People who inspect ducts, pipelines, boiler rooms and collapsed buildings need pictures from places where nobody can crawl. They want a spherical nano quadcopter that travels in a rucksack, is set down at a hatch and flies in by radio. It films in 4K in poor light. Once it is beyond arm's reach, it must ready itself for flight, or for its case, on a radio command.

A specialist maker sells it through dealers, who replace blades and motors at the counter with small hand tools. The user changes the battery with bare fingers, often amid dust and rubble. Worn or broken blades after a bump are acceptable; a damaged body or drive is not.

The maker has a general workshop for metal, wood and plastics, with printers, painting and electronics assembly. Outside firms supply mouldings, castings, springs, circuit boards, batteries and motors.

| Item | Target or limit |
|---|---|
| Yearly volume | 100 |
| Take-off mass | under 250 g |
| Round carrying case, inside | 260 mm diameter |
| Circle swept by the blades in flight | 350 mm at most |
| Height, packed or flying | 85 mm at most |
| Full thrust | 2.1 N on each rotor |
| Supply and power in hover | 11.1 V, 50 W |
| Hover time | 0.09 h (5.4 min) |
| Sideways blow at a motor | 40 N, no damage |
| Bump in flight | 0.5 m/s, body and drive unharmed |
| Ready or packed, from rotors at rest | 2 s |
| Camera | common 19 mm format |
| Charging | 11.1 V chargers with a balance port |
| Surroundings | 0 to 40 °C, dry, dusty |

## Design

**Getting a 94 mm propeller into a 260 mm case**

At 250 g the aircraft weighs 2.45 N, so 2.1 N on each of four rotors is 3.4 times its weight. Hovering takes 50 W × 0.09 h = 4.5 Wh. A three-cell pack of 550 mAh holds 6.1 Wh in 51 g, and leaves a quarter in reserve. It measures 58 × 30 × 20 mm. With the pack, two layers of boards and a camera, I need a ball of 120 mm. A full ball breaks the height limit, so I cut it 32 mm above its equator and flatten it 38 mm below. With the antenna cap it is 73 mm high.

I choose three-blade propellers of 94 mm. Fixed rotors with stiff blades, stopped at any angle, could stand at most 130 − 47 = 83 mm from the centre in the case. They would have to run above the body, with 24 mm of each disc over it. Rotors that clear the body would shrink to 70 mm, and need 94/70 = 1.3 times the induced power. Blades folded by hand on fixed arms would fit, but can't pack themselves on a radio command. A cage round full-size rotors beside the body doesn't enter the case at all. So the arms fold.

Arms that drop would put the pods 30 mm under the body, 103 mm in all. I swing them flat instead, out of a 14 mm slot round the equator. Open, each rotor stands 112 mm from the centre, and its blades pass the shell by nearly 7 mm. After 110° it stands at 69 mm, with its bell 0.9 mm from the upper shell, so it can go no further. One blade then points straight out, to 69 + 47 = 116 mm: the packed aircraft is 232 mm across. The rotors stay outside the ball, where only the case protects them.

**One servo, four arms, and a way to give**

Four servos would add three times 8 g, which the mass doesn't allow. One servo turns a central crank, and four acetal links of 40 mm swing the arms. The crank turns 45° for the arms' 110°.

A rigid drive would not survive. A 40 N blow at a motor, 57.6 mm from the hinge, is 2,300 N mm. The link acts 7.4 mm from the hinge and 39.5 mm from the crank's centre, so the servo's rod would see 2,300 / 7.4 × 39.5 / 20.9 = 590 N. I therefore split the crank. The servo turns a separate lever, whose strut pushes the crank shut, but which pulls it open only through a stretched rubber ring. Two strands of 3 mm cord at 2 MPa pull 28 N, or 540 N mm on the crank. That presses each arm on its open stop with 540 × 7.4 / 39.5 / 4 = 25 N mm, against 20 N mm of peak motor torque. A ring that has slackened by a fifth has lost that margin, so its slackening over months must be measured, and a date for its renewal set. A push of 4 × 25.3 / 57.6 = 1.8 N on one pod folds all four arms together, and the ring brings them back.

Open, the horn lies 6° past dead centre. The rod's 26 N then acts 1.6 mm from the servo's axis and holds the horn on a standoff with 40 N mm, so the gears carry nothing in flight. Getting there is the servo's hardest moment. With no play or flex it takes 27 N × 4.7 mm = 130 N mm, above its 120 rated and below its 200 peak. I expect play and flex to ease that to about 100.

Blows the other way meet a hard stop: a 2 mm steel dowel in each arm, 9 mm from the hinge, in curved slots of both decks. At 40 N it carries 256 N. Half on each 0.8 mm deck is 128 / (2 × 0.8) = 80 MPa, well within what the decks' 7075 aluminium bears. The arm's upper ear, 3.5 mm thick, sees 18 MPa. Each arm turns on two acetal bushes on a 3.5 mm pin. Their middles are 8.2 mm apart, so full thrust loads each with 2.1 × 57.6 / 8.2 = 15 N.

If a knock folds the arms by about 45°, the blade tips reach the shell. A magnet on the crank and a Hall switch therefore cut and brake the rotors, at about 30° by my estimate.

**Blades that get out of the way**

Stiff propellers would jam against the ball. Each blade swings 60° either way on a 1.5 mm pin, and a felt washer keeps it where the spin left it. At 21,000 rpm a 0.32 g blade with its mass 20 mm out pulls 0.00032 × 2,200² × 0.020 = 31 N. The 8.9 mm² of wood round its bush then carry 3.5 MPa.

Before a fold one blade must point outward. The motors have six magnets, so a steady current holds the rotor in one of three places, 120° apart like the blades, and no sensor is needed. The price is that each motor's holding angle must be taught from the pilot's radio at the bench, and again after a motor change.

**Boards, leads and battery**

The speed controller lies on the lower deck, the flight board and recorder on the upper one, all on silicone grommets. The servo stands behind the centre to balance the camera. Three leads run from each motor through the arm's floor, whose hollow is 3.3 mm high, and make a slack loop at the hinge. The recorder gives off 3 W, so it has fins, a 15 mm fan and louvres.

Pack, power socket and charging plug are glued to the hatch as one cartridge. Finger and thumb press two latches and draw it out.

**How 100 a year are made**

Shells, hatch, arms and feet are printed in PA12 powder. Their hollow floors and inward pockets would need slides or cores in a mould, for very few shots. The shells have 0.85 mm walls. Bearing seats in the arms are drilled and reamed afterwards, because printed holes are too coarse for a press fit. The decks are milled, since slot ends and hinge holes set the arm angles. Crank, lever and rod are laser-cut, then drilled and reamed in jigs. Hinge and link pins, bushes, posts, hubs and their caps are turned, and the links are milled. The blades are routed from birch veneer, in two hands. The flight board is my own; motors, servo, the other electronics and titanium screws are bought.

Assembly starts on the lower deck: hinge pins, speed controller, four short posts, then the wired arms. Two arms are notched to fold past a post. The upper deck comes down complete with servo, crank and boards; then the stop pins go in and the links are pinned to the arms. Each shell is held by four screws into the hinge pins. One central screw frees a propeller. A motor's screws are reached from below, once its snap-in foot has been prised off, which costs a new foot; the motor then lifts out upward. But its leads run through the arm to a plug under the upper shell and deck, so it is the dealer's longest job.

**Check against the brief**

- Volume: met; nothing that I make needs a mould.
- Mass: to be tested. I estimate 244 g, but leads and paint are hard to predict and may use up the last six grams.
- Case: met, 232 mm of 260 with the blades parked.
- Swept circle: met, 2 × (112 + 47) = 318 mm of 350.
- Height: met, 73 mm of 85.
- Thrust, hover power and hover time: to be tested. The pack's energy covers the time at 50 W.
- 40 N blow: to be tested. The stop's stresses are low, but the printed arm needs real blows.
- 0.5 m/s bump: to be tested. It brings 0.03 J, which the ring takes in 0.03 / 0.54 rad = 3.2° of crank, or about 14° of arm, with the tips still clear of the shell. The ring yields only in the folding direction, and there are no guards, so against a flat wall the blades hit first. The rotors must also run on past 14°. I expect the Hall switch to let go once the magnet is 3.9 to 6.8 mm away. A magnet 3 mm ahead of the switch on the open crank could cut them at 8°, and the aircraft would fall. Mine stands 0.4 mm ahead, and cuts them after (3.9 − 0.4) / 30 rad = 6.7° of crank at the earliest, or 25° of arm, and at 40° of arm at the latest. That has to be measured, and harder knocks may cost more blades. Bumps against a flat wall must still show that chipped blades keep it in the air.
- 2 s: to be tested. The horn's 136° take 0.45 s at the servo's 300°/s, without load. The ring's load slows it, and packing starts with parking the rotors, so both must be timed.
- Camera: fit not shown. The printed bracket is 19 mm wide inside, which leaves a 19 mm camera no play; it must be widened by the 0.3 mm of my other printed fits. 4K in poor light is to be tested: the bought camera is made for it, but there is no lamp, and a dark duct may call for one.
- Charging: missed in part. The pack fills only from chargers that charge through the balance port, not from those that merely balance there. The plug's nose also ends 5 mm inside the hatch's edge, too deep for a flush port. A charging lead in the box therefore extends it, and does no more, so that no live end hangs free. The other chargers need a second lead, which also reaches the socket's power contacts, and bridges the two switch contacts, which wakes them; it is plugged into the charger first, as its free end would be live. The pack's maker has to confirm that the protection board stops an overcharge there too, and until then the second lead isn't supplied, and the pack as modelled may be charged only through its balance port.
- Repairs at the counter: met for blades, behind one screw, though a new set must be balanced on a mandrel. To be tested for motors: crimping a plug after the leads are threaded, or teaching the holding angle by computer, would be too much for a counter. So motors come with numbered leads, since two swapped ones turn the rotor backwards, and with crimped contacts, which pass the arm singly and click into a new plug. At 2 mm pitch a contact is under 2 mm wide; the slot at the pod is 3.4 × 3 mm, which leaves 1.4 mm beside it for the 1.2 mm leads already through. The turn from there into the arm's floor has to be tried. The pilot's radio does the teaching.
- Battery by bare fingers: to be tested. It needs no tool, but I only estimate the latches' force, at about 5 N.
- Surroundings: to be tested. The slot lets dust in, and may need brushes if dust stops the hinges or fan in trials. I estimate the recorder at 35 K over the room. That is 75 °C in a room at 40 °C, which its maker must allow, or the heat sink must grow. Hover time must also be measured at 0 °C, where the pack gives less.

Two more weak spots stay open. Scatter in magnet and switch may cut the rotors anywhere from about 25° to 40° of fold, so a hard knock ends the flight, and the blades may still be turning when they reach the shell. If that harms the shell, magnets and switches must be sorted for an early cut. And the aircraft lands on a flat only 65 mm wide; the feet catch it after it has tipped by about 15° toward an arm, or 25° between two. Unless it can take off from there, it needs longer feet.

The Hall switch's cut, the charging lead and a motor change must all be tried before release.

design.py (build123d, millimetres) builds the pieces and their assembly, and ends with product, the parts list, where each made piece names the folder of its shop programs. Its other words: bodies: what moves as one, the first standing still; joins: how the copies of a body hold; joints: a tree, each at 0 in the pose drawn; stops: copies that meet at the end of a range; loops: pins that close a linkage; followers: pushed along until they touch; springs: their two ends; cables: drawn only; order: each copy with the way it comes from, and how far; show: about six seconds of the product at work; limbs: a latch, tab or flap that bends as part of its piece; yearly: how many are made in a year; spec: the ratings, loads, sizes and flows of such a product; drives: what moves each axis; balances: it walks, flies, swims or balances. Part 1 of 3:

FILE: design.py
"""Spherical inspection quadcopter: four curved arms that one servo locks open, or folds against a ball with their rotors outside it."""
import math

from build123d import *


UP = (Align.CENTER, Align.CENTER, Align.MIN)
DOWN = (Align.CENTER, Align.CENTER, Align.MAX)
CUT = Mode.SUBTRACT


def polar(radius, angle):
    return Vector(radius, 0).rotate(Axis.Z, angle)


def bearing_of(v):
    return math.degrees(math.atan2(v.Y, v.X))


def level(z):
    return Plane.XY.offset(z)


def at_level(points, z):
    return [Pos(Vector(p).X, Vector(p).Y, z) for p in points]


def pair(x, y):
    return [(-x, y), (x, y)]


def square(centre, pitch):
    return [(centre[0] + i * pitch / 2, centre[1] + j * pitch / 2) for i in (-1, 1) for j in (-1, 1)]


# Shell
BALL_R, WALL = 60, 0.85
EQUATOR, TOP = 38, 70
BOTTOM_BLEND, TOP_BLEND, RIM_BLEND = 25, 0.6, 0.3
SLOT_H = 14
SLOT_LOW, SLOT_HIGH = EQUATOR - SLOT_H / 2, EQUATOR + SLOT_H / 2
POCKET_D, POCKET_R, POCKET_FLOOR = 9, 56.5, 14.5  # screw scallops; the floor is measured from the equator
BOSS_D = 6
WINDOW_Y, WINDOW_TOP = (-21.5, 2), 55.5
CHEEK_Y = -34.5  # where the wall that closes the slot beside the window begins
INNER_WALL_X, INNER_WALL_END, SILL_X = 50, 15, 53
PORTS_Y, PORTS_Z = ((-20.3, -7.7), (-3, 9)), (47.1, 54.8)
VENT_X, VENT_Y, VENT_W = 53, (-12, 20), 1.2
LENS_Z, LENS_FRONT, LENS_D, LENS_HOLE, LENS_TUBE_END = 57, -54.3, 16, 19.5, -49.5
GLASS_D, LENS_RINGS, LENS_RING = 11, (2.6, 5.2), (0.3, 0.2)  # the edges of the lens's elements: diameters, width and depth
CAP_AT, CAP_D, CAP_T, CAP_LIFT = (0, -44), 11, 2, 1
CAP_NECK, CAP_STEM, CAP_STEM_L, CAP_BORE, CAP_BORE_L, CAP_DIMPLE = 7, 5, 2, 2.5, 4, 2  # stem and bore
CAP_CHAMFER, CAP_DIMPLE_DEPTH, CAP_BOSS = 0.3, 0.2, 8
CHEEK_GAP = 0.2  # seam between the two shells
CARD_PORT, CARD_PORT_Z = (14, 5), 49.7  # for the recorder's memory card
LOUVRES, LOUVRE, LOUVRE_PITCH, LOUVRE_Z = 7, (1.8, 7), 2.8, 56.8  # where the fan's air leaves
SWITCH_WAY, SWITCH_DIP, SWITCH_R = 232, 14, 58.9  # power switch: bearing, angle under the equator, radius of its seat
SWITCH, KNOB, KNOB_OUT, SWITCH_TRAVEL = (8.6, 3.6, 3.5), 1.8, 2.7, 1.8

# Screws and fits
M2, M2_CLEAR, M2_CORE, M2_PITCH, M2_HEAD = 2, 2.2, 1.6, 0.4, (4, 1.6)
INSERT_D, INSERT_L = 3, 4
PRESS, RUN, GLUE, PRINT_GAP = 0.06, 0.05, 0.1, 0.3  # a pressed bush closes by half of RUN
M2_PRINTED, M2_WASHER, M2_SMALL_WASHER, M2_LOW_HEAD, INSERT_HOLE_L, LEAD_IN = 2.4, (5, 0.3), (4.5, 0.3), (4, 0.5), 5, 0.3

# Decks
DECK_T, DECK_HALF, DECK_R, DECK_EAR, EAR_FILLET = 0.8, 46.5, 57.8, 3.2, 1.5
LOWER_DECK_Z, UPPER_DECK_Z = SLOT_LOW - DECK_T, SLOT_HIGH
DECK_TOP = UPPER_DECK_Z + DECK_T
WINDOW_CORNER, CENTRE_WINDOW = 1.5, 21
WINDOW_RIM = [(-30.5, -27), (-28, -32), (-28, -44), (24, -44), (24, -38), (18, -36), (18, -31)]  # from column to column, round the stop slots
LOWER_WINDOW = [*WINDOW_RIM, (11, -15), (-13, -15), (-30, -22.5)]  # four round the centre
UPPER_WINDOWS = [
    [*WINDOW_RIM, (14.5, -25), (14.5, -8.5), (3, -6), (-4.5, -5.5), (-30, -22)],
    [(21, -29), (39.5, -28), (39.5, -19), (44, -17), (44, -10), (39.5, -8.5), (39.5, 4), (44, 6.5), (44, 15.5), (39.5, 17.5), (19, 17.5), (19, -17), (21, -20)],
    [(30.5, 27), (28, 32), (28, 44), (-24, 44), (-24, 38), (-18, 36), (-12.5, 35), (21, 40.5), (24, 24.5), (29, 24.5)],
    [(-44, 28), (-44, 12), (-34, 12.5), (-34, 28)], [(-44, -7.5), (-34, -7.5), (-34, 7.5), (-44, 7.5)], [(-44, -12), (-44, -24), (-38, -24), (-34.5, -12.5)],
    [(-29, -16.5), (-7, -2.5), (-7, 19), (-12, 24), (-13, 29.5), (-29, 28)], [(6, -1), (14.5, -3), (14, 24.5), (6, 23)]]
POST_X, POST_Y, POST_D, POST_H, POST_CHAMFER = 21.5, 49.7, 4.2, 6, 0.2
POSTS = [(i * POST_X, j * POST_Y) for j in (-1, 1) for i in (-1, 1)]
COLUMN_R, COLUMN_LAG, COLUMN_D = 40, 12, 3.5

# Arms. Their points are measured from the hinge, with x along the body's diagonal
CORNERS = {"front right": -45, "rear right": 45, "rear left": 135, "front left": 225}
HINGE_R, HINGE_LAG, FOLD = 54.5, 3, 110
ROTOR_R = 112
HINGE = polar(HINGE_R, -HINGE_LAG)
ROTOR = Vector(ROTOR_R, 0) - HINGE
ARM_H, ARM_FLOOR, ARM_WALL, ARM_SKIN = 13, 5, 1.6, 0.85
ARM_Z = EQUATOR - ARM_H / 2
ARM_BACK = [(-5, 6.5), (37.5, 16), (68.5, 10)]
ARM_POD = [(68.5, -3.3), (58, -7.5), (47, -5)]
ARM_BELLY = [(24.5, 1.2), (8, -2.5), (-2.5, -6.5), (-5, -4.5)]
ARM_HATCH = [(27, 3), (39, 0), (40.5, 7), (28.5, 9)]
ARM_RIB_Z, ARM_RIB_END, ARM_RIB = 10, 24, 1
BELLY_FILLET, HEEL_FILLET = 15, 2
ARM_WEB_AT, ARM_WEB = (-1, 5), (2, 5)  # joins the hinge boss to the outer wall
MOUTH_AT, MOUTH = (-5, 2.2), (6, 5.6)  # where the motor leads leave the heel
HEEL_AT, HEEL = (0, -0.5), (24, 10)  # solid floor round the stop pin
NOTCH_SWEEP, NOTCH_ROOM = 40, 0.5
POD_BORE, POD_D, POD_GAP, POD_GAP_Z = 18.2, 21.4, 9, 6.5
SEAT_Z, SEAT_DROP, SEAT_D, SEAT_RELIEF = 4, 3, 16, 4
SEAT_CATCH, SEAT_CATCH_Z = 5, 2  # step on which the foot's barbs catch
TIP_RECESS, TIP_RECESS_Z, TIP_DIMPLE, TIP_DIMPLE_AT = (0.6, 7, 1.8), 2.2, 1.2, (67.2, -2.8)
TIP_EYELET_WAY, TIP_EYELET_Z = -60, 1.6  # a second dimple, in the pod's side beyond the tape
PARK_WAY, PARK_TICK = 53, (0.6, 0.4)  # a blade that stands over this tick points away from the ball once the arm is folded
LEAD_WAY, LEAD_W = 165, 3  # direction and width of the motor leads' slot
TAPE_X, TAPE_Z, TAPE_W, TAPE_T, TAPE_EYE = (47.5, 64), 0.4, 4.5, 0.3, (1.2, 3)
HINGE_BOSS_R, PIN_BOSS_R = 3.6, 3.1
PEG_R, PEG_WAY, PEG_D, PEG_L, PEG_PLAY, PEG_HOLE, PEG_BOSS = 9, 215, 2, 16, 0.3, 2.05, 4.6  # stop pin through both decks
PEG_EAR_T = 3.5  # the pin's upper ear; the floor is its lower one
POD_VENT_R, POD_VENT_W, POD_VENT_SWEEP = 7.7, 2.6, 34  # three ways for the wash through the pod
PIN_D, PIN_COLLAR, PIN_THREAD, PIN_DRILLED, PIN_CHAMFER = 3.5, 5.5, 5, 6, 0.15
SPIGOT_D, SPIGOT_L, SPIGOT_PRESS = 3, 1.8, 0.04  # the pin's ends pass the decks and locate the shells; the lower one is pressed in
BUSH_D, BUSH_L, BUSH_FLANGE, BUSH_T, BUSH_CHAMFER = 5, 4, 6.5, 0.5, 0.3
PIN_BELOW, PIN_ABOVE = SPIGOT_L, SLOT_H + SPIGOT_L
BUSH_SEATS = (BUSH_T, ARM_H - PRINT_GAP)
RING_T, RING_BORE = 1.2, 13.4
FOOT_D, FOOT_BOSS, FOOT_H, FOOT_CONE, FOOT_FLANGE, FOOT_CHAMFER, FOOT_FLARE = 14.5, 8.5, 6, 3.8, 1.4, 0.8, 0.3
FOOT_FLUTE, FOOT_FLUTE_R = 4.4, 6.7
FOOT_RECESS, FOOT_BORE, FOOT_SLIT, FOOT_STEM = 0.6, 6, 1.4, 3.8  # it covers the motor screws and snaps in between them
FOOT_BARB, FOOT_BARB_L, FOOT_LAND = 0.45, 1.8, 0.6

# Fold linkage
ARM_PIN = Vector(22, 5.5)
LINK_L, LINK_T, LINK_ENDS = 40, 2.5, (3.2, 3.7)
LINK_SHOULDER, LINK_WAIST, LINK_HOLE, LINK_HOLE_D = (24.5, 5), (20, 3), (25, 0.8), 2.5
LINK_PLAY, LINK_FILLET = 0.1, 3
LINK_PIN_D, LINK_PIN_BORE, LINK_BORE, LINK_BORE_DEPTH = 3, 2.05, 4.3, 1.2  # hollow pins under screw heads
LINK_PIN_L, LINK_PIN_CHAMFER = LINK_T - LINK_BORE_DEPTH + 2 * LINK_PLAY, 0.2
CRANK_R, CRANK_T, CRANK_TOP, CRANK_HUB, CRANK_SPOKE, CRANK_EYE, CRANK_FILLET = 47, 2, 39.5, 12, (4.2, 1.7), 5.6, 1.5
PIVOT_D, PIVOT_NECK, PIVOT_PLAY = 3.4, 8, 0.2  # the bush closes by 0.06 in the crank
PIVOT_Z, PIVOT_JOURNAL = CRANK_TOP - CRANK_T - BUSH_T, BUSH_T + BUSH_L + PIVOT_PLAY
PIVOT_L = UPPER_DECK_Z - PIVOT_Z
# The Hall switch hangs under the flight board, over the open crank's second spoke. The magnet reaches up to it through the deck's window,
# and stands only just ahead of it in the way of the fold, so that the rotors run on through a bump that folds the arms by 14 degrees
HALL_R, MAGNET_LEAD, MAGNET_D, MAGNET_H, MAGNET_HOLE, CRANK_BOSS = 30, 0.4, 3, 8, 3.1, 6.6
MAGNET_AT = Vector(MAGNET_LEAD, HALL_R)
# The servo stands behind the crank, opposite the camera, so that the centre of mass lies within 1 of the rotors' middle
SERVO_AT, HORN_R, ROD_W, ROD_T, ROD_EYE = Vector(0, 29.7), 10, 3, 1.2, 6
SERVO, SERVO_CORNER, SERVO_X, SERVO_Z, SERVO_LUGS, SERVO_LUG_T = (23, 8, 17), 1.2, 5.5, 46, 28, 1.2  # slim micro servo standard
ROD_PIN_R, ROD_PIN_WAY = 22, 225  # on the lever, from the crank's first spoke
OVER_CENTRE = 6  # degrees by which the horn lies past dead centre when open
HORN_STOP_R, HORN_STOP_H = SERVO_LUGS / 2 - SERVO_X, 3  # it hangs under the servo's nearer lug, and is the nut of that screw

# Servo saver. The servo turns a lever, which pushes the crank shut with its strut, but pulls it open only through a stretched rubber ring.
# Open, the lever has run on by SAVER_LIFT: 1.3 degrees take up all play and flex, and 0.7 are left for a scatter of 0.4. The ring's 28 N, or
# 540 N mm on the crank, then press each arm on its stop with 25 N mm; the spokes bend 0.14 mm, and so even out the 0.09 by which arms differ.
# From 1.8 N on a pod the arms give way, as far as their folded stops and with 0.46 J, and spring back; the servo's shaft bears 26 to 30 N.
SAVER_R, SAVER_WAY, SAVER_SPAN, SAVER_LIFT = 24, 33, 72, 2  # the crank's post, from its first spoke
LEVER_T, LEVER_HUB, LEVER_BORE, LEVER_ARM, LEVER_STRUT, SHIM = 1.5, 10, 5.1, (5.4, 2.8), 2.4, (9, 0.25, 5.2)  # it turns on the crank's bush
LEVER_Z = CRANK_TOP + SHIM[1]
LEVER_TOP = LEVER_Z + LEVER_T
BAND_BORE, BAND_CORD, BAND_THIN = 14, 3, 2.4  # the ring is stretched by a half, which thins its cord, and to double in a full fold
SPOOL_D, SPOOL_RIM, SPOOL_GROOVE, SPOOL_LIP, SPOOL_SEAT = 5.4, 7, 2.5, 0.5, 1.5  # its two posts
HORN_T, HORN_HUB, HORN_EYE, HORN_FLOOR, SPLINE_D, HORN_Z = 1.6, (7, 3), 5, 0.8, 3.9, LEVER_TOP + LINK_PIN_L  # the 25-tooth micro spline


def arm_pin_at(fold):
    return HINGE + ARM_PIN.rotate(Axis.Z, -fold)


def crank_angle(fold):
    """Where the crank pin stands, from the diagonal, with the arm folded so far."""
    reach = arm_pin_at(fold)
    return bearing_of(reach) - math.degrees(math.acos((reach.length**2 + CRANK_R**2 - LINK_L**2) / (2 * reach.length * CRANK_R)))


def link_angle(fold):
    return bearing_of(arm_pin_at(fold) - polar(CRANK_R, crank_angle(fold)))


def rod_pin_at(fold, lift=0.0):
    return polar(ROD_PIN_R, CORNERS["front right"] + ROD_PIN_WAY + crank_angle(fold) + lift)


ROD_PIN_OPEN = rod_pin_at(0, SAVER_LIFT)
HORN_OPEN = bearing_of(ROD_PIN_OPEN - SERVO_AT) - OVER_CENTRE
ROD_L = (SERVO_AT + polar(HORN_R, HORN_OPEN) - ROD_PIN_OPEN).length
SERVO_WAY = HORN_OPEN - math.degrees(math.asin((HORN_EYE + COLUMN_D) / 2 / HORN_STOP_R)) + 180
SERVO_SEAT = Location(SERVO_AT, SERVO_WAY)
SERVO_HOLES = [SERVO_AT + polar(SERVO_X + k * SERVO_LUGS / 2, SERVO_WAY) for k in (-1, 1)]
HORN_STOP, SERVO_BOLT = SERVO_HOLES


def horn_angle(fold):
    """Where the horn stands once it has come back through dead centre, and the lever's strut has met the crank."""
    reach = rod_pin_at(fold) - SERVO_AT
    return bearing_of(reach) + math.degrees(math.acos((reach.length**2 + HORN_R**2 - ROD_L**2) / (2 * reach.length * HORN_R)))


CRANK_POST, LEVER_POST, ROD_PIN = polar(SAVER_R, SAVER_WAY), polar(SAVER_R, SAVER_WAY + SAVER_SPAN), polar(ROD_PIN_R, ROD_PIN_WAY)
CRANK_PINS, LEVER_PINS = [*(polar(CRANK_R, 90 * j) for j in range(4)), CRANK_POST], [LEVER_POST, ROD_PIN]
BAND_SPAN = LEVER_POST.rotate(Axis.Z, SAVER_LIFT) - CRANK_POST
HORN_TAKE_UP, HORN_SWING = (round(horn_angle(fold) - HORN_OPEN, 2) for fold in (0, FOLD))
CRANK_SWING = round(crank_angle(0) - crank_angle(FOLD), 2)

# Motors: 1304 outrunners with the 4 x M2 on 9 mm base, and a 3 mm D-shaft that is tapped M1.6 for the propeller
MOTOR_D, MOTOR_H, MOTOR_BASE_D, MOTOR_BASE_T, MOTOR_PCD = 17, 11.7, 13, 3, 9
NOSE_D, NOSE_FLAT, NOSE_L, NOSE_SEAT, NOSE_PLAY, NOSE_CORNER, NOSE_THREAD = 3, 1.15, 1.4, 9.2, 0.04, 0.8, 4.2
MAGNETS, MAGNET_SWEEP = 6, 32  # three pairs of poles, one for each blade
CAN_Z, CAN_H, CAN_T, BELL_T = 4, 6.2, 0.7, 1.8
STATOR_D, STATOR_Z, STATOR_H, TUBE_D = 13, 5, 4, 6.2
TOOTH_W, YOKE_T, SHOE_T, COIL_R, COIL = 1.9, 1, 0.4, 4.9, (3.9, 1.6)  # the stack is of insulated electrical steel
BEARING = (2, 5, 2.5)  # bore, outside, width
BEARINGS_Z = (0.7, 5.7)

# Propellers
PROP_D, BLADES = 94, 3
PROP_ANGLES = (71, 40, 34, 9)
PROP_TURNS = (-1, 1, -1, 1)  # 1 turns anticlockwise from above
HUB_D, HUB_H, HUB_CBORE, HUB_SEAT, HUB_CHAMFER = 11, 7.5, 3.5, 6, 0.2
HUB_SCREW_D, HUB_SCREW_PITCH, HUB_SCREW_L, HUB_SCREW_HEAD, HUB_SCREW_CLEAR = 1.6, 0.35, 8, (3.2, 1.3), 1.8
HUB_FLOOR, HUB_CAP_Z, HUB_RIB, HUB_CORE = 1.5, 5.4, 1.1, 3.4  # the folding roots lie between floor and cap
HUB_CAP_T, HUB_CAP_HOLES = HUB_H - HUB_CAP_Z, 1.1
BLADE_PIN_R, BLADE_PIN_D, BLADE_PIN_L, BLADE_PIN_SUNK, BLADE_PIN_HOLE = 3.9, 1.5, 6, 0.3, 1.55
BLADE_FOLD = 60
# A blade pulls 31 N at 21,000 rpm; the 8.9 mm2 of wood behind its bonded bush hold 85 N. The eye runs 0.5 clear of the ribs
EYE_D, EYE_T, EYE_HOLE, EYE_BUSH = 4.6, 3.5, 2.05, 2
FELT_D, FELT_T = 4.4, 0.5  # the cap squeezes it by a fifth: the eye lies flat, and the blade stays where the spin left it
BLADE_L = PROP_D / 2 - BLADE_PIN_R
BLADE_ROWS = [  # from the pin: span, chord, thickness, pitch angle, sweep, rise, camber
    (0, 4.3, 3.3, 0, 0, 0, 0), (1.8, 4.4, 3.1, 3, 0, 0, 0), (3.5, 4.9, 2.7, 11, 0, 0.1, 0), (5.5, 8.2, 2.1, 24, 0, 0.5, 0.1),
    (8.5, 11.6, 1.7, 31, 0, 1.1, 0.3), (13, 13, 1.5, 31, -0.2, 1.5, 0.5), (19, 12.3, 1.3, 27, -0.3, 1.9, 0.5),
    (26, 10.2, 1.15, 22, 0, 2.2, 0.4), (32, 8.2, 1, 19, 0.2, 2.5, 0.3), (38, 6.2, 0.9, 17, 0.3, 2.7, 0.2),
    (41, 5, 0.8, 16, 0.1, 2.8, 0.15), (BLADE_L, 3.4, 0.7, 15, -0.4, 2.7, 0)]

# Bought units and where they lie
STACK_PITCH, VIDEO_PITCH = 25.5, 20  # the standard 25.5 and 20 mm board patterns
BOARD_T, GROMMET_D, GROMMET_NECK, GROMMET_LOW, GROMMET_H = 1.2, 4.6, 3, 2, 4.2
BOARD_AT, BOARD_SIZE, BOARD_CORNER, BOARD_HOLES_AT = (29.5, 1), (36, 50), 3, (29.5, 7)
BOARD_Z = DECK_TOP + GROMMET_LOW
STOP_D, STOP_GAP = 4, 0.2  # the flight board floats on its grommets, and meets these stops when a plug or its button is pushed
BOARD_STOPS = [(18.5, -21.5), (41.5, -21.5), (44, 2.5), (23, 22)]
SOCKETS = {"speed controller": (-1, -21.4), "position sensor": (-11.6, -21.4), "video unit": (-14.4, 0.5), "servo": (-14.4, 8.4), "receiver": (-4.5, 21.4)}
USB_Y, BUTTON_Y = (sum(port) / 2 - BOARD_AT[1] for port in PORTS_Y)
ESC_SIDE, VIDEO_SIDE, VIDEO_AT = 32, 27, (-41.5, 0)
MOTOR_SOCKET, MOTOR_SOCKET_Y, MOTOR_PLUG, MOTOR_PLUG_IN, MOTOR_PITCH = (4.5, 8, 2.8), -5.5, (6, 6.6, 2), 3, 2  # one on each edge of the speed controller
FINS, FIN, FIN_PITCH, SINK_BASE = 5, (24, 0.6, 10.5), 2.7, 3.2  # with the fan's 0.2 l/s they keep the recorder 35 K over the room
FAN, FAN_X, FAN_HUB = (15, 15, 4), 4.5, 8
CARD, CARD_OUT, CARD_Z = (15, 11, 1), 2.5, 1.4  # microSD
ESC_HOLES, BOARD_HOLES, VIDEO_HOLES = square((0, 0), STACK_PITCH), square(BOARD_HOLES_AT, STACK_PITCH), square(VIDEO_AT, VIDEO_PITCH)
SPACER_D, SPACER_H = 4, 4.5
LUG_TOP = DECK_TOP + SPACER_H + SERVO_LUG_T
RECEIVER, RECEIVER_AT = (10, 10, 3), (0, 10)
AERIAL_D, AERIAL_L, AERIAL_X, AERIAL_Z = 2, 56, 34, 66.5
SADDLE_Y, SADDLE = 20, (4.4, 4)
CAMERA_W, CAMERA_L, CAMERA_Y = 19, 12, -37  # 19 mm micro camera standard
BRACKET_T, BRACKET_EAR_X, BRACKET_EAR_Z, BRACKET_H = 1.2, 16, 63, 9
BRACKET_FRONT, BRACKET_EAR_D, BRACKET_WINDOW = 4, 7, (9, 4, 5)
BATTERY, BATTERY_Z = (58, 30, 20), 1.7
BAY_X, BAY_Y, BAY_CORNER, BAY_TOP, BAY_WALL = 30, (-15.5, 24), 1.5, 6, 0.85
HATCH_X, HATCH_SEAT, HATCH_STOP_W, RIB_W = 34, 3.6, 3.8, 1.2  # the hatch carries pack and socket, and comes out with them
# The hatch goes 0.6 past the click before it meets its seat, twice what the two prints scatter, and socket and plug are still 0.2 apart
OVERTRAVEL, SOCKET_GAP = 0.6, 0.8
# Each latch is a hairpin: a wall that shields the pack, and a leaf that hangs from its top. The finger presses the leaf's free end, with about 5 N
LATCH_W, LATCH_WALL, LATCH_GAP, LATCH_T, LATCH_Z, LATCH_SLIT, LATCH_LIP = 14, 1.5, 1.7, 1.3, 13, 0.6, (1.5, 11, 1.6)
LATCH_SILL, LATCH_FLARE = 5, 7  # the wall's foot: how far it reaches under the pack, and how high it is flared
BARB, BARB_W, BARB_SPAN, BARB_LAND, BARB_H, CATCH_Z = 0.8, 3, 22, 0.4, 3.5, HATCH_SEAT + BAY_WALL  # one on each side of the finger
FINGER_D, FINGER_X, FINGER_Z = 24, 43.5, 4  # a scoop at each latch, for finger and thumb
GUARD_W, GUARD_GAP = 6, 0.2  # two tongues between the pack and the speed controller's screws
GUARD_Z = BATTERY_Z + BATTERY[2] + GUARD_GAP
PAD, PAD_SQUEEZE = (8, 8, 4), 1.1  # they keep the hatch from rattling on its barbs
PLUG, PLUG_AT, PLUG_NOSE, PLUG_KEY = (15.6, 5.6), (-3, 19.5, 19), (13.8, 4, 4), 1.2  # XT30(2+2), upright; PLUG_AT is the plug's face
SOCKET_L, PLUG_L, PLUG_EARS, PLUG_EAR_T = 7, 8, 21.2, 2
POWER_PINS, SIGNAL_PINS, POWER_D = (0, -5), (3.4, 5.4), 2.2  # plus and minus in 18 AWG, and the switch's loop
SOCKET_AT = Vector(PLUG_AT) - (0, 0, SOCKET_GAP)
BALANCE, BALANCE_AT, BALANCE_PITCH, BALANCE_FORK = (7.5, 5.7, 12.3), (-21, 19.9, 9.2), 2.5, 2  # JST XH, 4 ways, placed by the middle of its back
BALANCE_NOSE, BALANCE_PIN = (5.5, 4.1, 10.7), 0.8  # what enters the charging lead's header
BALANCE_WAYS = [(k - 1.5) * BALANCE_PITCH for k in range(4)]
CRADLE_H, SHELF_T, SHELF_W, BUTTRESS = 5, 1.2, 26.4, (2, 6)
SHELF_Z = PLUG_AT[2] + PLUG_L - PLUG_EAR_T
PLUG_SCREWS = [(PLUG_AT[0] + k * PLUG_EARS / 2, PLUG_AT[1]) for k in (-1, 1)]
CAPACITOR_D, CAPACITOR_L, CAPACITOR_AT, CAPACITOR_WAY = 6.3, 11, (-15.2, 18.4), 114
FLOW_Y, FLOW_Z, FLOW_PITCH, FLOW_EYE, FLOW_T = -25, 6, 21, (12, 7), 1.2

HINGES = [polar(HINGE_R, a - HINGE_LAG) for a in CORNERS.values()]
COLUMNS = [polar(COLUMN_R, a - COLUMN_LAG) for a in CORNERS.values()]
SWITCH_SEAT = Pos(0, 0, EQUATOR) * Rot(0, 0, SWITCH_WAY) * Rot(0, 90 + SWITCH_DIP, 0) * Pos(0, 0, SWITCH_R)  # z points out of the ball, x down it


# ---------------------------------------------------------------- skin

def ball(inset=0.0):
    """The whole skin, or the room that lies so far inside it."""
    with BuildPart() as p:
        with BuildSketch(Plane.XZ) as s:
            with Locations((0, EQUATOR)):
                Circle(BALL_R - inset)
            with Locations((0, inset)):
                Rectangle(2 * BALL_R, TOP - 2 * inset, align=(Align.MIN, Align.MIN), mode=Mode.INTERSECT)
            fillet(s.vertices().group_by(Axis.Y)[0].sort_by(Axis.X)[-1], BOTTOM_BLEND - inset)
            if not inset:
                fillet(s.vertices().group_by(Axis.Y)[-1].sort_by(Axis.X)[-1], TOP_BLEND)
        revolve(axis=Axis.Z)
    return p.part


def slab(x, y, z):
    return Solid.make_box(x[1] - x[0], y[1] - y[0], z[1] - z[0], Plane((x[0], y[0], z[0])))


def deck_outline(lower, grow=0.0):
    """The lower deck has ears for the posts, the upper one for the video unit."""
    with BuildSketch() as s:
        Rectangle(2 * (DECK_HALF + grow), 2 * (DECK_HALF + grow))
        Circle(DECK_R + grow, mode=Mode.INTERSECT)
        ears = [Location((x, y), math.copysign(90, y)) for x, y in POSTS] if lower else [Location(at, 180) for at in VIDEO_HOLES[:2]]
        with Locations(*[at * Pos(-DECK_EAR, 0) for at in ears]):
            SlotCenterToCenter(2 * DECK_EAR, 2 * (DECK_EAR + grow))
        roots = [v for v in s.vertices() if abs(max(abs(v.X), abs(v.Y)) - DECK_HALF - grow) < 0.01 and min(abs(v.X), abs(v.Y)) < POST_X + 2 * DECK_EAR]
        fillet(roots, EAR_FILLET - grow)
    return s.sketch


def make_upper_shell():
    floor = EQUATOR + POCKET_FLOOR
    pockets = [polar(POCKET_R, a - HINGE_LAG) for a in CORNERS.values()]
    ceiling = TOP - WALL / 2
    with BuildPart() as inside:  # all that hangs from the skin
        with BuildSketch(level(floor - WALL)):
            with Locations(*pockets):
                Circle(POCKET_D / 2 + WALL)
        extrude(amount=TOP - floor + WALL)
        with BuildSketch(level(DECK_TOP)):
            with Locations(*HINGES):
                Circle(BOSS_D / 2)
        extrude(amount=floor - DECK_TOP)
        with BuildSketch(Plane.XZ.offset(-LENS_TUBE_END)):
            with Locations((0, LENS_Z)):
                Circle(LENS_HOLE / 2 + WALL)
        extrude(amount=BALL_R + LENS_TUBE_END)
        add(slab((INNER_WALL_X - WALL, BALL_R), (WINDOW_Y[0] - WALL, INNER_WALL_END), (SLOT_HIGH, WINDOW_TOP + WALL)))
        with BuildSketch(level(BRACKET_EAR_Z)):  # camera bosses
            with Locations((-BRACKET_EAR_X, CAMERA_Y), (BRACKET_EAR_X, CAMERA_Y)):
                Circle(BOSS_D / 2)
        extrude(amount=ceiling - BRACKET_EAR_Z)
        with Locations((*CAP_AT, ceiling)):
            Cylinder(CAP_BOSS / 2, CAP_STEM_L - WALL / 2, align=DOWN)
        with Locations(*[(AERIAL_X, k * SADDLE_Y, ceiling) for k in (-1, 1)]):  # aerial saddles
            Box(*SADDLE, ceiling - AERIAL_Z, align=DOWN)
        add(ball(WALL / 2), mode=Mode.INTERSECT)
    with BuildPart() as p:
        add(ball())
        add(ball(WALL), mode=CUT)
        add(inside.part)
        # What lies above the slot, and the cheek that closes it beside the window
        cheek = slab((0, TOP), (CHEEK_Y, WINDOW_Y[0]), (EQUATOR + CHEEK_GAP / 2, SLOT_HIGH + 1))
        add(slab((-TOP, TOP), (-TOP, TOP), (SLOT_HIGH, TOP + 1)) + cheek, mode=Mode.INTERSECT)
        # Side window, with its sill and the two ports behind it
        add(slab((INNER_WALL_X, TOP), WINDOW_Y, (SLOT_HIGH + WALL, WINDOW_TOP)), mode=CUT)
        add(slab((SILL_X, TOP), WINDOW_Y, (SLOT_HIGH - 1, WINDOW_TOP)), mode=CUT)
        add(slab((INNER_WALL_X, TOP), (WINDOW_Y[0], INNER_WALL_END - WALL), (SLOT_HIGH + WALL, WINDOW_TOP)) & ball(WALL), mode=CUT)
        for port in PORTS_Y:
            add(slab((INNER_WALL_X - 2 * WALL, INNER_WALL_X), port, PORTS_Z), mode=CUT)
        with BuildSketch(Plane.YZ.offset(-BALL_R)):  # card port and louvres
            with Locations((VIDEO_AT[1], CARD_PORT_Z)):
                RectangleRounded(*CARD_PORT, CARD_PORT[1] / 3)
            with Locations((VIDEO_AT[1], LOUVRE_Z)):
                with GridLocations(LOUVRE_PITCH, 0, LOUVRES, 1):
                    SlotOverall(LOUVRE[1], LOUVRE[0], rotation=90)
        extrude(amount=BALL_R / 4, mode=CUT)
        # Screw scallops, lens opening and the seats of what the shell carries
        with Locations(*[(c.X, c.Y, floor) for c in pockets]):
            Cylinder(POCKET_D / 2, TOP, align=UP, mode=CUT)
        with Locations(*[(h.X, h.Y, floor) for h in HINGES]):
            Cylinder(M2_PRINTED / 2, floor - DECK_TOP, align=DOWN, mode=CUT)
        with Locations(*[(h.X, h.Y, UPPER_DECK_Z) for h in HINGES]):
            Cylinder((SPIGOT_D + PRINT_GAP) / 2, SPIGOT_L + PRINT_GAP, align=UP, mode=CUT)
        with BuildSketch(Plane.XZ.offset(-LENS_TUBE_END)):
            with Locations((0, LENS_Z)):
                Circle(LENS_HOLE / 2)
        extrude(amount=BALL_R, mode=CUT)
        with Locations((*CAP_AT, TOP)):
            Cylinder(CAP_STEM / 2 + GLUE, CAP_STEM_L, align=DOWN, mode=CUT)
        with Locations(*[(k * BRACKET_EAR_X, CAMERA_Y, BRACKET_EAR_Z) for k in (-1, 1)]):
            Cylinder(INSERT_D / 2, INSERT_HOLE_L + 0.5, align=UP, mode=CUT)
        with Locations((AERIAL_X, 0, AERIAL_Z)):
            Cylinder((AERIAL_D + GLUE) / 2, AERIAL_L, rotation=(90, 0, 0), mode=CUT)
        skin = p.faces().filter_by(GeomType.SPHERE).sort_by(SortBy.AREA)[-1]
        fillet([e for rim in skin.inner_wires() if rim.bounding_box().size.Z > POCKET_D for e in rim.edges()], RIM_BLEND)  # scallops and lens opening
    return p.part


def bay_outline(half_length, grow=0.0):
    with BuildSketch() as s:
        with Locations((0, sum(BAY_Y) / 2)):
            RectangleRounded(2 * (half_length + grow), BAY_Y[1] - BAY_Y[0] + 2 * grow, BAY_CORNER + grow)
    return s.sketch


def plug_shelf():
    """Two buttresses on the bay's wall, and the shelf between them to which the power plug is screwed."""
    front, back, under = PLUG_AT[1] - PLUG[1] / 2, BAY_Y[1], SHELF_Z - SHELF_T
    with BuildPart() as p:
        with BuildSketch(*[Plane.YZ.offset(PLUG_AT[0] + k * (SHELF_W + BAY_WALL) / 2) for k in (-1, 1)]):
            Polygon((front, SHELF_Z), (front, under), (back, SHELF_Z / 2), (back, 0), (back + BUTTRESS[1], 0), (back + BUTTRESS[0], SHELF_Z), align=None)
        extrude(amount=BAY_WALL / 2, both=True)
        add(slab((PLUG_AT[0] - SHELF_W / 2, PLUG_AT[0] + SHELF_W / 2), (front, back + BAY_WALL), (under, SHELF_Z)))
        with Locations((*PLUG_AT[:2], SHELF_Z)):
            Box(PLUG[0] + PRINT_GAP, PLUG[1] + PRINT_GAP, SHELF_T, align=DOWN, mode=CUT)
            with GridLocations(PLUG_EARS, 0, 2, 1):
                Cylinder(M2_PRINTED / 2, SHELF_T, align=DOWN, mode=CUT)
    return p.part


def make_lower_bowl():
    floor, latch_way = EQUATOR - POCKET_FLOOR, BARB_SPAN + 2 * PRINT_GAP
    scoops = [Location((x, y, FINGER_Z), (0, 0, 90)) for x, y in pair(FINGER_X, 0)]
    pockets = [polar(POCKET_R, a - HINGE_LAG) for a in CORNERS.values()]
    with BuildPart() as inside:  # all that stands on the skin
        with BuildSketch(level(SLOT_LOW)):  # ledge round the lower deck
            Circle(BALL_R)
            add(deck_outline(True, PRINT_GAP), mode=CUT)
            with Locations((VENT_X, sum(VENT_Y) / 2)):
                SlotOverall(VENT_Y[1] - VENT_Y[0], VENT_W, rotation=90, mode=CUT)
        extrude(amount=-WALL)
        with Locations(*[(c.X, c.Y, floor + WALL) for c in pockets]):
            Cylinder(POCKET_D / 2 + WALL, floor, align=DOWN)
        with Locations(*[(h.X, h.Y, floor) for h in HINGES]):
            Cylinder(BOSS_D / 2, LOWER_DECK_Z - floor, align=UP)
        extrude(bay_outline(BAY_X, BAY_WALL), amount=BAY_TOP)  # battery bay
        extrude(bay_outline(HATCH_X, BAY_WALL), amount=CATCH_Z)  # the barbs rest on this wall
        with Locations(*scoops):
            Sphere(FINGER_D / 2 + BAY_WALL)
        add(plug_shelf())
        with Locations(SWITCH_SEAT * Pos(0, 0, BALL_R - SWITCH_R)):
            Box(SWITCH[0] + 2 * BAY_WALL, SWITCH[1] + 2 * BAY_WALL, SWITCH[2], align=DOWN)
        with Locations(*[(k * FLOW_PITCH / 2, FLOW_Y, 0) for k in (-1, 1)]):  # position sensor's bosses
            Cylinder(BOSS_D / 2, FLOW_Z, align=UP)
        add(ball(WALL / 2), mode=Mode.INTERSECT)
    with BuildPart() as p:
        add(ball())
        add(ball(WALL), mode=CUT)
        add(inside.part)
        cheek = slab((0, TOP), (CHEEK_Y, WINDOW_Y[0]), (SLOT_LOW - 1, EQUATOR - CHEEK_GAP / 2))
        add(slab((-TOP, TOP), (-TOP, TOP), (-1, SLOT_LOW)) + cheek, mode=Mode.INTERSECT)
        with Locations(*[(c.X, c.Y, floor) for c in pockets]):
            Cylinder(POCKET_D / 2, floor, align=DOWN, mode=CUT)
        with Locations(*[(h.X, h.Y, floor) for h in HINGES]):
            Cylinder(M2_PRINTED / 2, LOWER_DECK_Z - floor, align=UP, mode=CUT)
        with Locations(*[(h.X, h.Y, SLOT_LOW) for h in HINGES]):
            Cylinder((SPIGOT_D + PRINT_GAP) / 2, SPIGOT_L + PRINT_GAP, align=DOWN, mode=CUT)
        extrude(bay_outline(HATCH_X), amount=HATCH_SEAT, mode=CUT)
        extrude(bay_outline(BAY_X), amount=BAY_TOP, mode=CUT)
        Box(2 * HATCH_X, latch_way, LATCH_Z, align=UP, mode=CUT)
        with Locations((0, 0, CATCH_Z)):
            Box(2 * (HATCH_X + BARB + 2 * PRINT_GAP), latch_way, BARB_H + OVERTRAVEL, align=UP, mode=CUT)
        with Locations(*scoops):
            Sphere(FINGER_D / 2, mode=CUT)
        with Locations(SWITCH_SEAT):
            Box(SWITCH[0] + 2 * GLUE, SWITCH[1] + 2 * GLUE, SWITCH[2], align=DOWN, mode=CUT)
            Box(KNOB + SWITCH_TRAVEL + 2 * PRINT_GAP, KNOB + 2 * PRINT_GAP, KNOB_OUT, align=UP, mode=CUT)
        with Locations(*[(k * FLOW_PITCH / 2, FLOW_Y, FLOW_Z) for k in (-1, 1)]):
            Cylinder(INSERT_D / 2, INSERT_HOLE_L, align=DOWN, mode=CUT)
        with BuildSketch():
            with Locations((0, FLOW_Y)):
                RectangleRounded(FLOW_EYE[0] + 1, FLOW_EYE[1] + 1, 2)
        extrude(amount=2 * WALL, mode=CUT)
    return p.part


def hatch_outline():
    """The plate, notched for the latches' leaves."""
    with BuildSketch() as s:
        add(bay_outline(HATCH_X, -PRINT_GAP))
        with Locations(*pair(HATCH_X, 0)):
            Rectangle(2 * (PRINT_GAP + LATCH_T + LATCH_GAP), BARB_SPAN + 2 * LATCH_SLIT, mode=CUT)
    return s.sketch


def latch():
    """The one at +x."""
    face = HATCH_X - PRINT_GAP
    leaf, wall = face - LATCH_T, face - LATCH_T - LATCH_GAP
    with BuildPart() as p:
        with BuildSketch(Plane.XZ) as s:
            Polygon((wall - LATCH_WALL, 0), (wall, 0), (wall, LATCH_Z), (leaf, LATCH_Z), (leaf, 0), (face, 0), (face, LATCH_Z + LATCH_T),
                    (wall - LATCH_WALL, LATCH_Z + LATCH_T), align=None)
            fillet(s.vertices().group_by(Axis.Y)[1], LATCH_GAP / 3)
            fillet(s.vertices().group_by(Axis.Y)[-1], LATCH_T)
        extrude(amount=LATCH_W / 2, both=True)
        with BuildSketch(Plane.YZ.offset(wall)):
            Polygon(*pair(BARB_SPAN / 2, BATTERY_Z), *pair(LATCH_W / 2, LATCH_FLARE)[::-1], align=None)
        extrude(amount=-LATCH_WALL)
        add(slab((leaf, face), (-BARB_SPAN / 2, BARB_SPAN / 2), (0, CATCH_Z + BARB_H)))
        with BuildSketch(*[Plane.XZ.offset(k * (BARB_SPAN - BARB_W) / 2) for k in (-1, 1)]):
            Polygon((face, CATCH_Z), (HATCH_X + BARB, CATCH_Z), (HATCH_X + BARB, CATCH_Z + BARB_LAND), (face, CATCH_Z + BARB_H), align=None)
        extrude(amount=BARB_W / 2, both=True)
        with Locations((face, 0)):  # the lip by which the hatch is drawn
            Box(*LATCH_LIP, align=(Align.MIN, Align.CENTER, Align.MIN))
    return p.part

def make_battery_hatch():
    end, side, top = HATCH_X - PRINT_GAP, BATTERY[1] / 2 + GUARD_GAP, GUARD_Z + BAY_WALL
    reach, seat = (STACK_PITCH + GUARD_W) / 2, SOCKET_AT.Z - SOCKET_L
    plate, hairpin = hatch_outline(), latch()
    with BuildPart() as inside:  # all that stands on the skin
        with BuildSketch():  # rim and ribs, on which the battery lies
            add(plate)
            offset(amount=-RIB_W, kind=Kind.INTERSECTION, mode=CUT)
            with GridLocations(STACK_PITCH, 0, 2, 1):
                Rectangle(2 * RIB_W, 2 * side)
            Rectangle(BATTERY[0], 2 * RIB_W)
            with GridLocations(2 * (end - LATCH_T - LATCH_GAP) - LATCH_SILL, 0, 2, 1):
                Rectangle(LATCH_SILL, 2 * side)
        extrude(amount=BATTERY_Z)
        with BuildSketch():  # four stops, which meet the bowl's seat
            with Locations((0, sum(BAY_Y) / 2)):
                with GridLocations(HATCH_X + BAY_X, BAY_Y[1] - BAY_Y[0] - HATCH_STOP_W, 2, 2):
                    Rectangle(end - BAY_X - PRINT_GAP, HATCH_STOP_W)
            add(plate, mode=Mode.INTERSECT)
        extrude(amount=HATCH_SEAT - OVERTRAVEL)
        with Locations((*BALANCE_AT[:2], 0)):  # fork for the balance plug
            Box(BALANCE_FORK, BALANCE[1] + 2 * (GLUE + BAY_WALL) - GLUE, BALANCE_AT[2], align=(Align.MAX, Align.CENTER, Align.MIN))
        with Locations(BALANCE_AT):
            Box(2 * BALANCE[0], BALANCE[1] + GLUE, BALANCE[2], mode=CUT)
        with GridLocations(STACK_PITCH, 0, 2, 1):  # guards, each on its post
            with Locations((0, side + BAY_WALL / 2, 0)):
                Box(GUARD_W, BAY_WALL, top, align=UP)
            with Locations((0, 0, GUARD_Z)):
                Box(GUARD_W, 2 * side, BAY_WALL, align=UP)
        with BuildSketch(level(top)):  # bosses that meet the pads, well before a screw can meet a guard
            with GridLocations(STACK_PITCH, 0, 2, 1):
                Circle(GUARD_W / 2 - GLUE)
                Circle(GUARD_W / 2 - BAY_WALL, mode=CUT)
        extrude(amount=LOWER_DECK_Z - PAD[2] + PAD_SQUEEZE - top)
        add(slab((-reach, reach), (side, side + BAY_WALL), (seat - BAY_WALL, seat + CRADLE_H)))
        with BuildSketch(*[Plane.YZ.offset(PLUG_AT[0] + k * (PLUG[0] / 2 + GLUE + BAY_WALL / 2)) for k in (-1, 1)]):  # the socket's cradle
            Polygon((side, 0), (side + 2 * RIB_W, 0), (side + 2 * RIB_W, seat - 3 * RIB_W), (BAY_Y[1] - 2 * PRINT_GAP, seat - BAY_WALL),
                    (BAY_Y[1] - 2 * PRINT_GAP, seat + CRADLE_H), (side, seat + CRADLE_H), align=None)
        extrude(amount=BAY_WALL / 2, both=True)
        add(slab((PLUG_AT[0] - PLUG[0] / 2 - GLUE, PLUG_AT[0] + PLUG[0] / 2 + GLUE), (side, PLUG_AT[1] + PLUG[1] / 2), (seat - BAY_WALL, seat + CRADLE_H)))
        with Locations((*PLUG_AT[:2], seat)):
            Box(PLUG[0] + 2 * GLUE, PLUG[1] + GLUE, CRADLE_H, align=UP, mode=CUT)
            Box(PLUG_NOSE[0], PLUG[1], BAY_WALL, align=DOWN, mode=CUT)
        add(ball(WALL / 2), mode=Mode.INTERSECT)
    with BuildPart() as p:
        add(ball() - ball(WALL))
        extrude(plate, amount=HATCH_SEAT, mode=Mode.INTERSECT)
        add(inside.part)
        with PolarLocations(0, 2):
            add(hairpin)
    return p.part


def make_antenna_cap():
    with BuildPart() as p:
        with Locations((0, 0, CAP_LIFT)):
            Cylinder(CAP_D / 2, CAP_T, align=UP)
        Cylinder(CAP_NECK / 2, CAP_LIFT, align=UP)
        Cylinder(CAP_STEM / 2, CAP_STEM_L, align=DOWN)
        chamfer([p.edges().sort_by(Axis.Z)[k] for k in (0, -1)], CAP_CHAMFER)
        with Locations((0, 0, -CAP_STEM_L)):
            Cylinder(CAP_BORE / 2, CAP_BORE_L, align=UP, mode=CUT)
        with Locations((0, 0, CAP_LIFT + CAP_T)):
            Cylinder(CAP_DIMPLE / 2, CAP_DIMPLE_DEPTH, align=DOWN, mode=CUT)
    return p.part


def make_camera_bracket():
    side, back = CAMERA_W / 2, CAMERA_L / 2 + 0.5
    with BuildPart() as p:
        with BuildSketch():
            with Locations((0, -BRACKET_FRONT)):
                Rectangle(2 * (side + BRACKET_T), back + BRACKET_T + BRACKET_FRONT, align=(Align.CENTER, Align.MIN))
        extrude(amount=-BRACKET_H)
        with BuildSketch():
            SlotCenterToCenter(2 * BRACKET_EAR_X, BRACKET_EAR_D)
        extrude(amount=-BRACKET_T)
        add(slab((-side, side), (-back, back), (-BRACKET_H, 0)), mode=CUT)
        with Locations((0, back, LENS_Z - BRACKET_EAR_Z + 1)):
            Box(*BRACKET_WINDOW, mode=CUT)  # for the camera's lead
        with Locations((0, 0, LENS_Z - BRACKET_EAR_Z)):
            Cylinder(M2_PRINTED / 2, 2 * (side + BRACKET_T), rotation=(0, 90, 0), mode=CUT)
        with GridLocations(2 * BRACKET_EAR_X, 0, 2, 1):
            Cylinder(M2_PRINTED / 2, BRACKET_T, align=DOWN, mode=CUT)
    return p.part


# ---------------------------------------------------------------- core

def stop_slot():
    """The curved slot about a hinge in which the arm's stop pin runs; its ends are the two stops."""
    spare = math.degrees(PEG_PLAY / 2 / PEG_R)
    return arc_slot(PEG_R, PEG_WAY - FOLD + spare, FOLD - 2 * spare, PEG_D + PEG_PLAY)


def deck_window(corners):
    with BuildSketch() as s:
        Polygon(*corners, align=None)
        fillet(s.vertices(), WINDOW_CORNER)
    return s.sketch


def make_lower_deck():
    stop, window = stop_slot(), deck_window(LOWER_WINDOW)
    with BuildPart() as p:
        with BuildSketch():
            add(deck_outline(True))
            RectangleRounded(CENTRE_WINDOW, CENTRE_WINDOW, 2 * WINDOW_CORNER, mode=CUT)
            with PolarLocations(0, 4):
                add(window, mode=CUT)
            with Locations(*[Location(h, a) for h, a in zip(HINGES, CORNERS.values())]):
                add(stop, mode=CUT)
        extrude(amount=DECK_T)
        with Locations(*HINGES):
            Hole(SPIGOT_D / 2)
        with Locations(*COLUMNS, *POSTS, *ESC_HOLES):
            Hole(M2_CLEAR / 2)
    return p.part


def make_upper_deck():
    stop, windows = stop_slot(), [deck_window(corners) for corners in UPPER_WINDOWS]
    with BuildPart() as p:
        with BuildSketch():
            add(deck_outline(False))
            add(windows, mode=CUT)
            with Locations(SERVO_SEAT * Pos(SERVO_X, 0)):
                RectangleRounded(SERVO[0] + PRINT_GAP, SERVO[1] + PRINT_GAP, SERVO_CORNER, mode=CUT)
            with Locations(*[Location(h, a) for h, a in zip(HINGES, CORNERS.values())]):
                add(stop, mode=CUT)
        extrude(amount=DECK_T)
        with Locations(*HINGES):
            Hole(SPIGOT_D / 2)
        with Locations((0, 0), *COLUMNS, *BOARD_HOLES, *VIDEO_HOLES, *SERVO_HOLES):
            Hole(M2_CLEAR / 2)
    return p.part


def make_post():
    with BuildPart() as p:
        Cylinder(POST_D / 2, POST_H, align=UP)
        chamfer(p.edges().sort_by(Axis.Z)[-1], POST_CHAMFER)
        Hole(M2_CLEAR / 2)
    return p.part


def make_hinge_pin():
    """The shell screws clamp each deck on one of its shoulders, so that the arm keeps its end play."""
    with BuildPart() as p:
        Cylinder((PIN_D - RUN) / 2, SLOT_H, align=UP)
        Cylinder(PIN_COLLAR / 2, BUSH_T, align=UP)
        Cylinder((SPIGOT_D + SPIGOT_PRESS) / 2, PIN_BELOW, align=DOWN)
        Cylinder((SPIGOT_D - RUN) / 2, PIN_ABOVE, align=UP)
        chamfer([p.edges().sort_by(Axis.Z)[k] for k in (0, -1)], LEAD_IN)
        with Locations(level(PIN_ABOVE), Plane((0, 0, -PIN_BELOW), z_dir=(0, 0, -1))):
            Cylinder(M2 / 2, PIN_THREAD, align=DOWN, mode=CUT)
            Cylinder(M2_CORE / 2, PIN_DRILLED, align=DOWN, mode=CUT)
    return p.part


def make_bush():
    with BuildPart() as p:
        Cylinder((BUSH_D + PRESS) / 2, BUSH_L, align=UP)
        chamfer(p.edges().sort_by(Axis.Z)[-1], BUSH_CHAMFER)
        Cylinder(BUSH_FLANGE / 2, BUSH_T, align=DOWN)
        Hole(PIN_D / 2)
    return p.part


def spoke(to, widths):
    """A tapered arm from the centre to an eye."""
    root, tip = (w / 2 for w in widths)
    with BuildSketch() as s:
        Polygon((0, -root), (to.length, -tip), (to.length, tip), (0, root), align=None)
        with Locations((to.length, 0)):
            Circle(CRANK_EYE / 2)
    return s.sketch.rotate(Axis.Z, bearing_of(to))


def inner_corners(sketch):
    face = sketch.face()
    return [v for v in face.vertices() if sum(face.is_inside(Vector(v) + polar(0.05, a)) for a in range(0, 360, 10)) > 19]


def crank_outline():
    spokes = [spoke(at, LEVER_ARM if at is CRANK_POST else CRANK_SPOKE) for at in CRANK_PINS]
    with BuildSketch() as s:
        Circle(CRANK_HUB / 2)
        add(spokes)
        with Locations(MAGNET_AT):
            Circle(CRANK_BOSS / 2)
        fillet(inner_corners(s.sketch), CRANK_FILLET)
    return s.sketch


def make_crank():
    with BuildPart() as p:
        extrude(crank_outline(), amount=-CRANK_T)
        Hole(BUSH_D / 2)
        with Locations(*CRANK_PINS):
            Hole(M2 / 2)
        with Locations(MAGNET_AT):
            Hole(MAGNET_HOLE / 2)
    return p.part


def make_crank_pivot():
    with BuildPart() as p:
        Cylinder(PIVOT_D / 2, PIVOT_L, align=UP)
        chamfer(p.edges().sort_by(Axis.Z)[0], PIN_CHAMFER)
        with Locations((0, 0, PIVOT_L)):
            Cylinder(PIVOT_NECK / 2, PIVOT_L - PIVOT_JOURNAL, align=DOWN)
        Hole(M2 / 2)
    return p.part


def lever_outline():
    """One arm for the servo rod and one for the ring; from that a strut runs under the ring, up to the crank's post."""
    arms, chord = [spoke(at, LEVER_ARM) for at in LEVER_PINS], CRANK_POST - LEVER_POST
    with BuildSketch() as s:
        Circle(LEVER_HUB / 2)
        add(arms)
        with Locations(Location(LEVER_POST, bearing_of(chord))):
            Rectangle(chord.length - SPOOL_RIM / 2, LEVER_STRUT, align=(Align.MIN, Align.CENTER))
        fillet(inner_corners(s.sketch), LEVER_T / 2)
    return s.sketch


def make_saver_lever():
    with BuildPart() as p:
        extrude(lever_outline(), amount=LEVER_T)
        Hole(LEVER_BORE / 2)
        with Locations(*LEVER_PINS):
            Hole(M2 / 2)
    return p.part


def spool(collar):
    """A post for the ring, round its sunk screw; the ring's groove begins at z = 0."""
    with BuildPart() as p:
        Cylinder(SPOOL_D / 2, SPOOL_GROOVE, align=UP)
        with Locations((0, 0, SPOOL_GROOVE)):
            Cylinder(SPOOL_RIM / 2, SPOOL_LIP, align=UP)
        if collar:
            Cylinder(SPOOL_RIM / 2, collar, align=DOWN)
        with Locations((0, 0, SPOOL_GROOVE + SPOOL_LIP)):
            CounterBoreHole(M2_CLEAR / 2, LINK_BORE / 2, SPOOL_GROOVE + SPOOL_LIP - SPOOL_SEAT)
    return p.part


def make_lever_post():
    return spool(0)


def make_crank_post():
    return spool(LEVER_TOP - CRANK_TOP)


def make_saver_ring():
    with BuildSketch() as way:
        SlotCenterPoint((BAND_SPAN.length / 2, 0), (0, 0), SPOOL_D + BAND_THIN)
    path = way.wire()
    with BuildPart() as p:
        with BuildSketch(Plane(path @ 0, z_dir=path % 0)):
            Circle(BAND_THIN / 2)
        sweep(path=path)
    return p.part


def rod_outline():
    with BuildSketch() as s:
        Rectangle(ROD_L, ROD_W, align=(Align.MIN, Align.CENTER))
        with Locations((0, 0), (ROD_L, 0)):
            Circle(ROD_EYE / 2)
        fillet([v for v in s.vertices() if abs(v.Y) > 1], LINK_FILLET)
    return s.sketch


def make_servo_rod():
    with BuildPart() as p:
        extrude(rod_outline(), amount=ROD_T)
        with Locations((0, 0), (ROD_L, 0)):
            Hole(LINK_PIN_D / 2)
    return p.part


def link_outline():
    inner, outer = LINK_ENDS
    with BuildSketch() as s:
        with BuildLine():
            Polyline((LINK_L, outer), LINK_SHOULDER, LINK_WAIST, (0, inner))
            ThreePointArc((0, inner), (-inner, 0), (0, -inner))
            Line((0, -inner), (LINK_L, -outer))
            ThreePointArc((LINK_L, -outer), (LINK_L + outer, 0), (LINK_L, outer))
        make_face()
        fillet([v for v in s.vertices() if 1 < v.X < LINK_L - 1], LINK_FILLET)
    return s.sketch


def make_link():
    with BuildPart() as p:
        extrude(link_outline(), amount=LINK_T, dir=(0, 0, 1))
        with Locations((0, 0, LINK_T), (LINK_L, 0, LINK_T)):
            CounterBoreHole(LINK_PIN_D / 2, LINK_BORE / 2, LINK_BORE_DEPTH)
        with Locations(LINK_HOLE):
            Hole(LINK_HOLE_D / 2)
    return p.part


def make_link_pin():
    with BuildPart() as p:
        Cylinder((LINK_PIN_D - RUN) / 2, LINK_PIN_L, align=UP)
        chamfer(p.edges().sort_by(Axis.Z)[0], LINK_PIN_CHAMFER)
        Hole(LINK_PIN_BORE / 2)
    return p.part


def make_battery_pad():
    with BuildPart() as p:
        with BuildSketch():
            RectangleRounded(*PAD[:2], 2)
        extrude(amount=PAD[2])
    return p.part


def make_flight_board():
    with BuildPart() as p:
        with BuildSketch():
            RectangleRounded(*BOARD_SIZE, BOARD_CORNER)
            with Locations(*[(x - BOARD_AT[0], y - BOARD_AT[1]) for x, y in BOARD_HOLES]):
                Circle(GROMMET_NECK / 2, mode=CUT)
        extrude(amount=BOARD_T)
    return p.part


# ---------------------------------------------------------------- arms

def arm_outline():
    with BuildSketch() as s:
        with BuildLine():
            ThreePointArc(*ARM_BACK)
            Line(ARM_BACK[-1], ARM_POD[0])
            ThreePointArc(*ARM_POD)
            Polyline(ARM_POD[-1], *ARM_BELLY, ARM_BACK[0])
        make_face()
        fillet(s.vertices().sort_by_distance(ARM_BELLY[0])[0], BELLY_FILLET)
        fillet([s.vertices().sort_by_distance(c)[0] for c in ARM_BELLY[2:]], HEEL_FILLET)
    return s.sketch


def arm_band(outer, inner):
    """The strip of the arm's plan that lies between two depths behind its outer wall."""
    back = Edge.make_three_point_arc(*ARM_BACK)
    with BuildSketch() as s:
        with Locations(back.arc_center):
            Circle(back.radius + (-outer if outer else 1))
            Circle(back.radius - inner, mode=CUT)
        add(arm_outline(), mode=Mode.INTERSECT)
    return s.sketch


def post_notch(grow=0.0):
    """What the nearer post sweeps in the arm that folds past it."""
    post = Vector(POST_X, -POST_Y).rotate(Axis.Z, -CORNERS["front right"]) - HINGE
    return arc_slot(post.length, bearing_of(post) + FOLD - NOTCH_SWEEP, NOTCH_SWEEP, POST_D + 2 * (NOTCH_ROOM + grow))


def arc_slot(radius, start, sweep, width):
    with BuildSketch() as s:
        with BuildLine():
            way = CenterArc((0, 0), radius, start, sweep)
        SlotArc(way, width)
    return s.sketch


def peg_ear():
    """From the hinge boss to the stop pin."""
    lean = math.degrees(math.acos((HINGE_BOSS_R - PEG_BOSS / 2) / PEG_R))
    peg = polar(PEG_R, PEG_WAY)
    with BuildSketch() as s:
        Circle(HINGE_BOSS_R)
        with Locations(peg):
            Circle(PEG_BOSS / 2)
        Polygon(polar(HINGE_BOSS_R, PEG_WAY - lean), peg + polar(PEG_BOSS / 2, PEG_WAY - lean), peg + polar(PEG_BOSS / 2, PEG_WAY + lean),
                polar(HINGE_BOSS_R, PEG_WAY + lean), align=None)
    return s.sketch
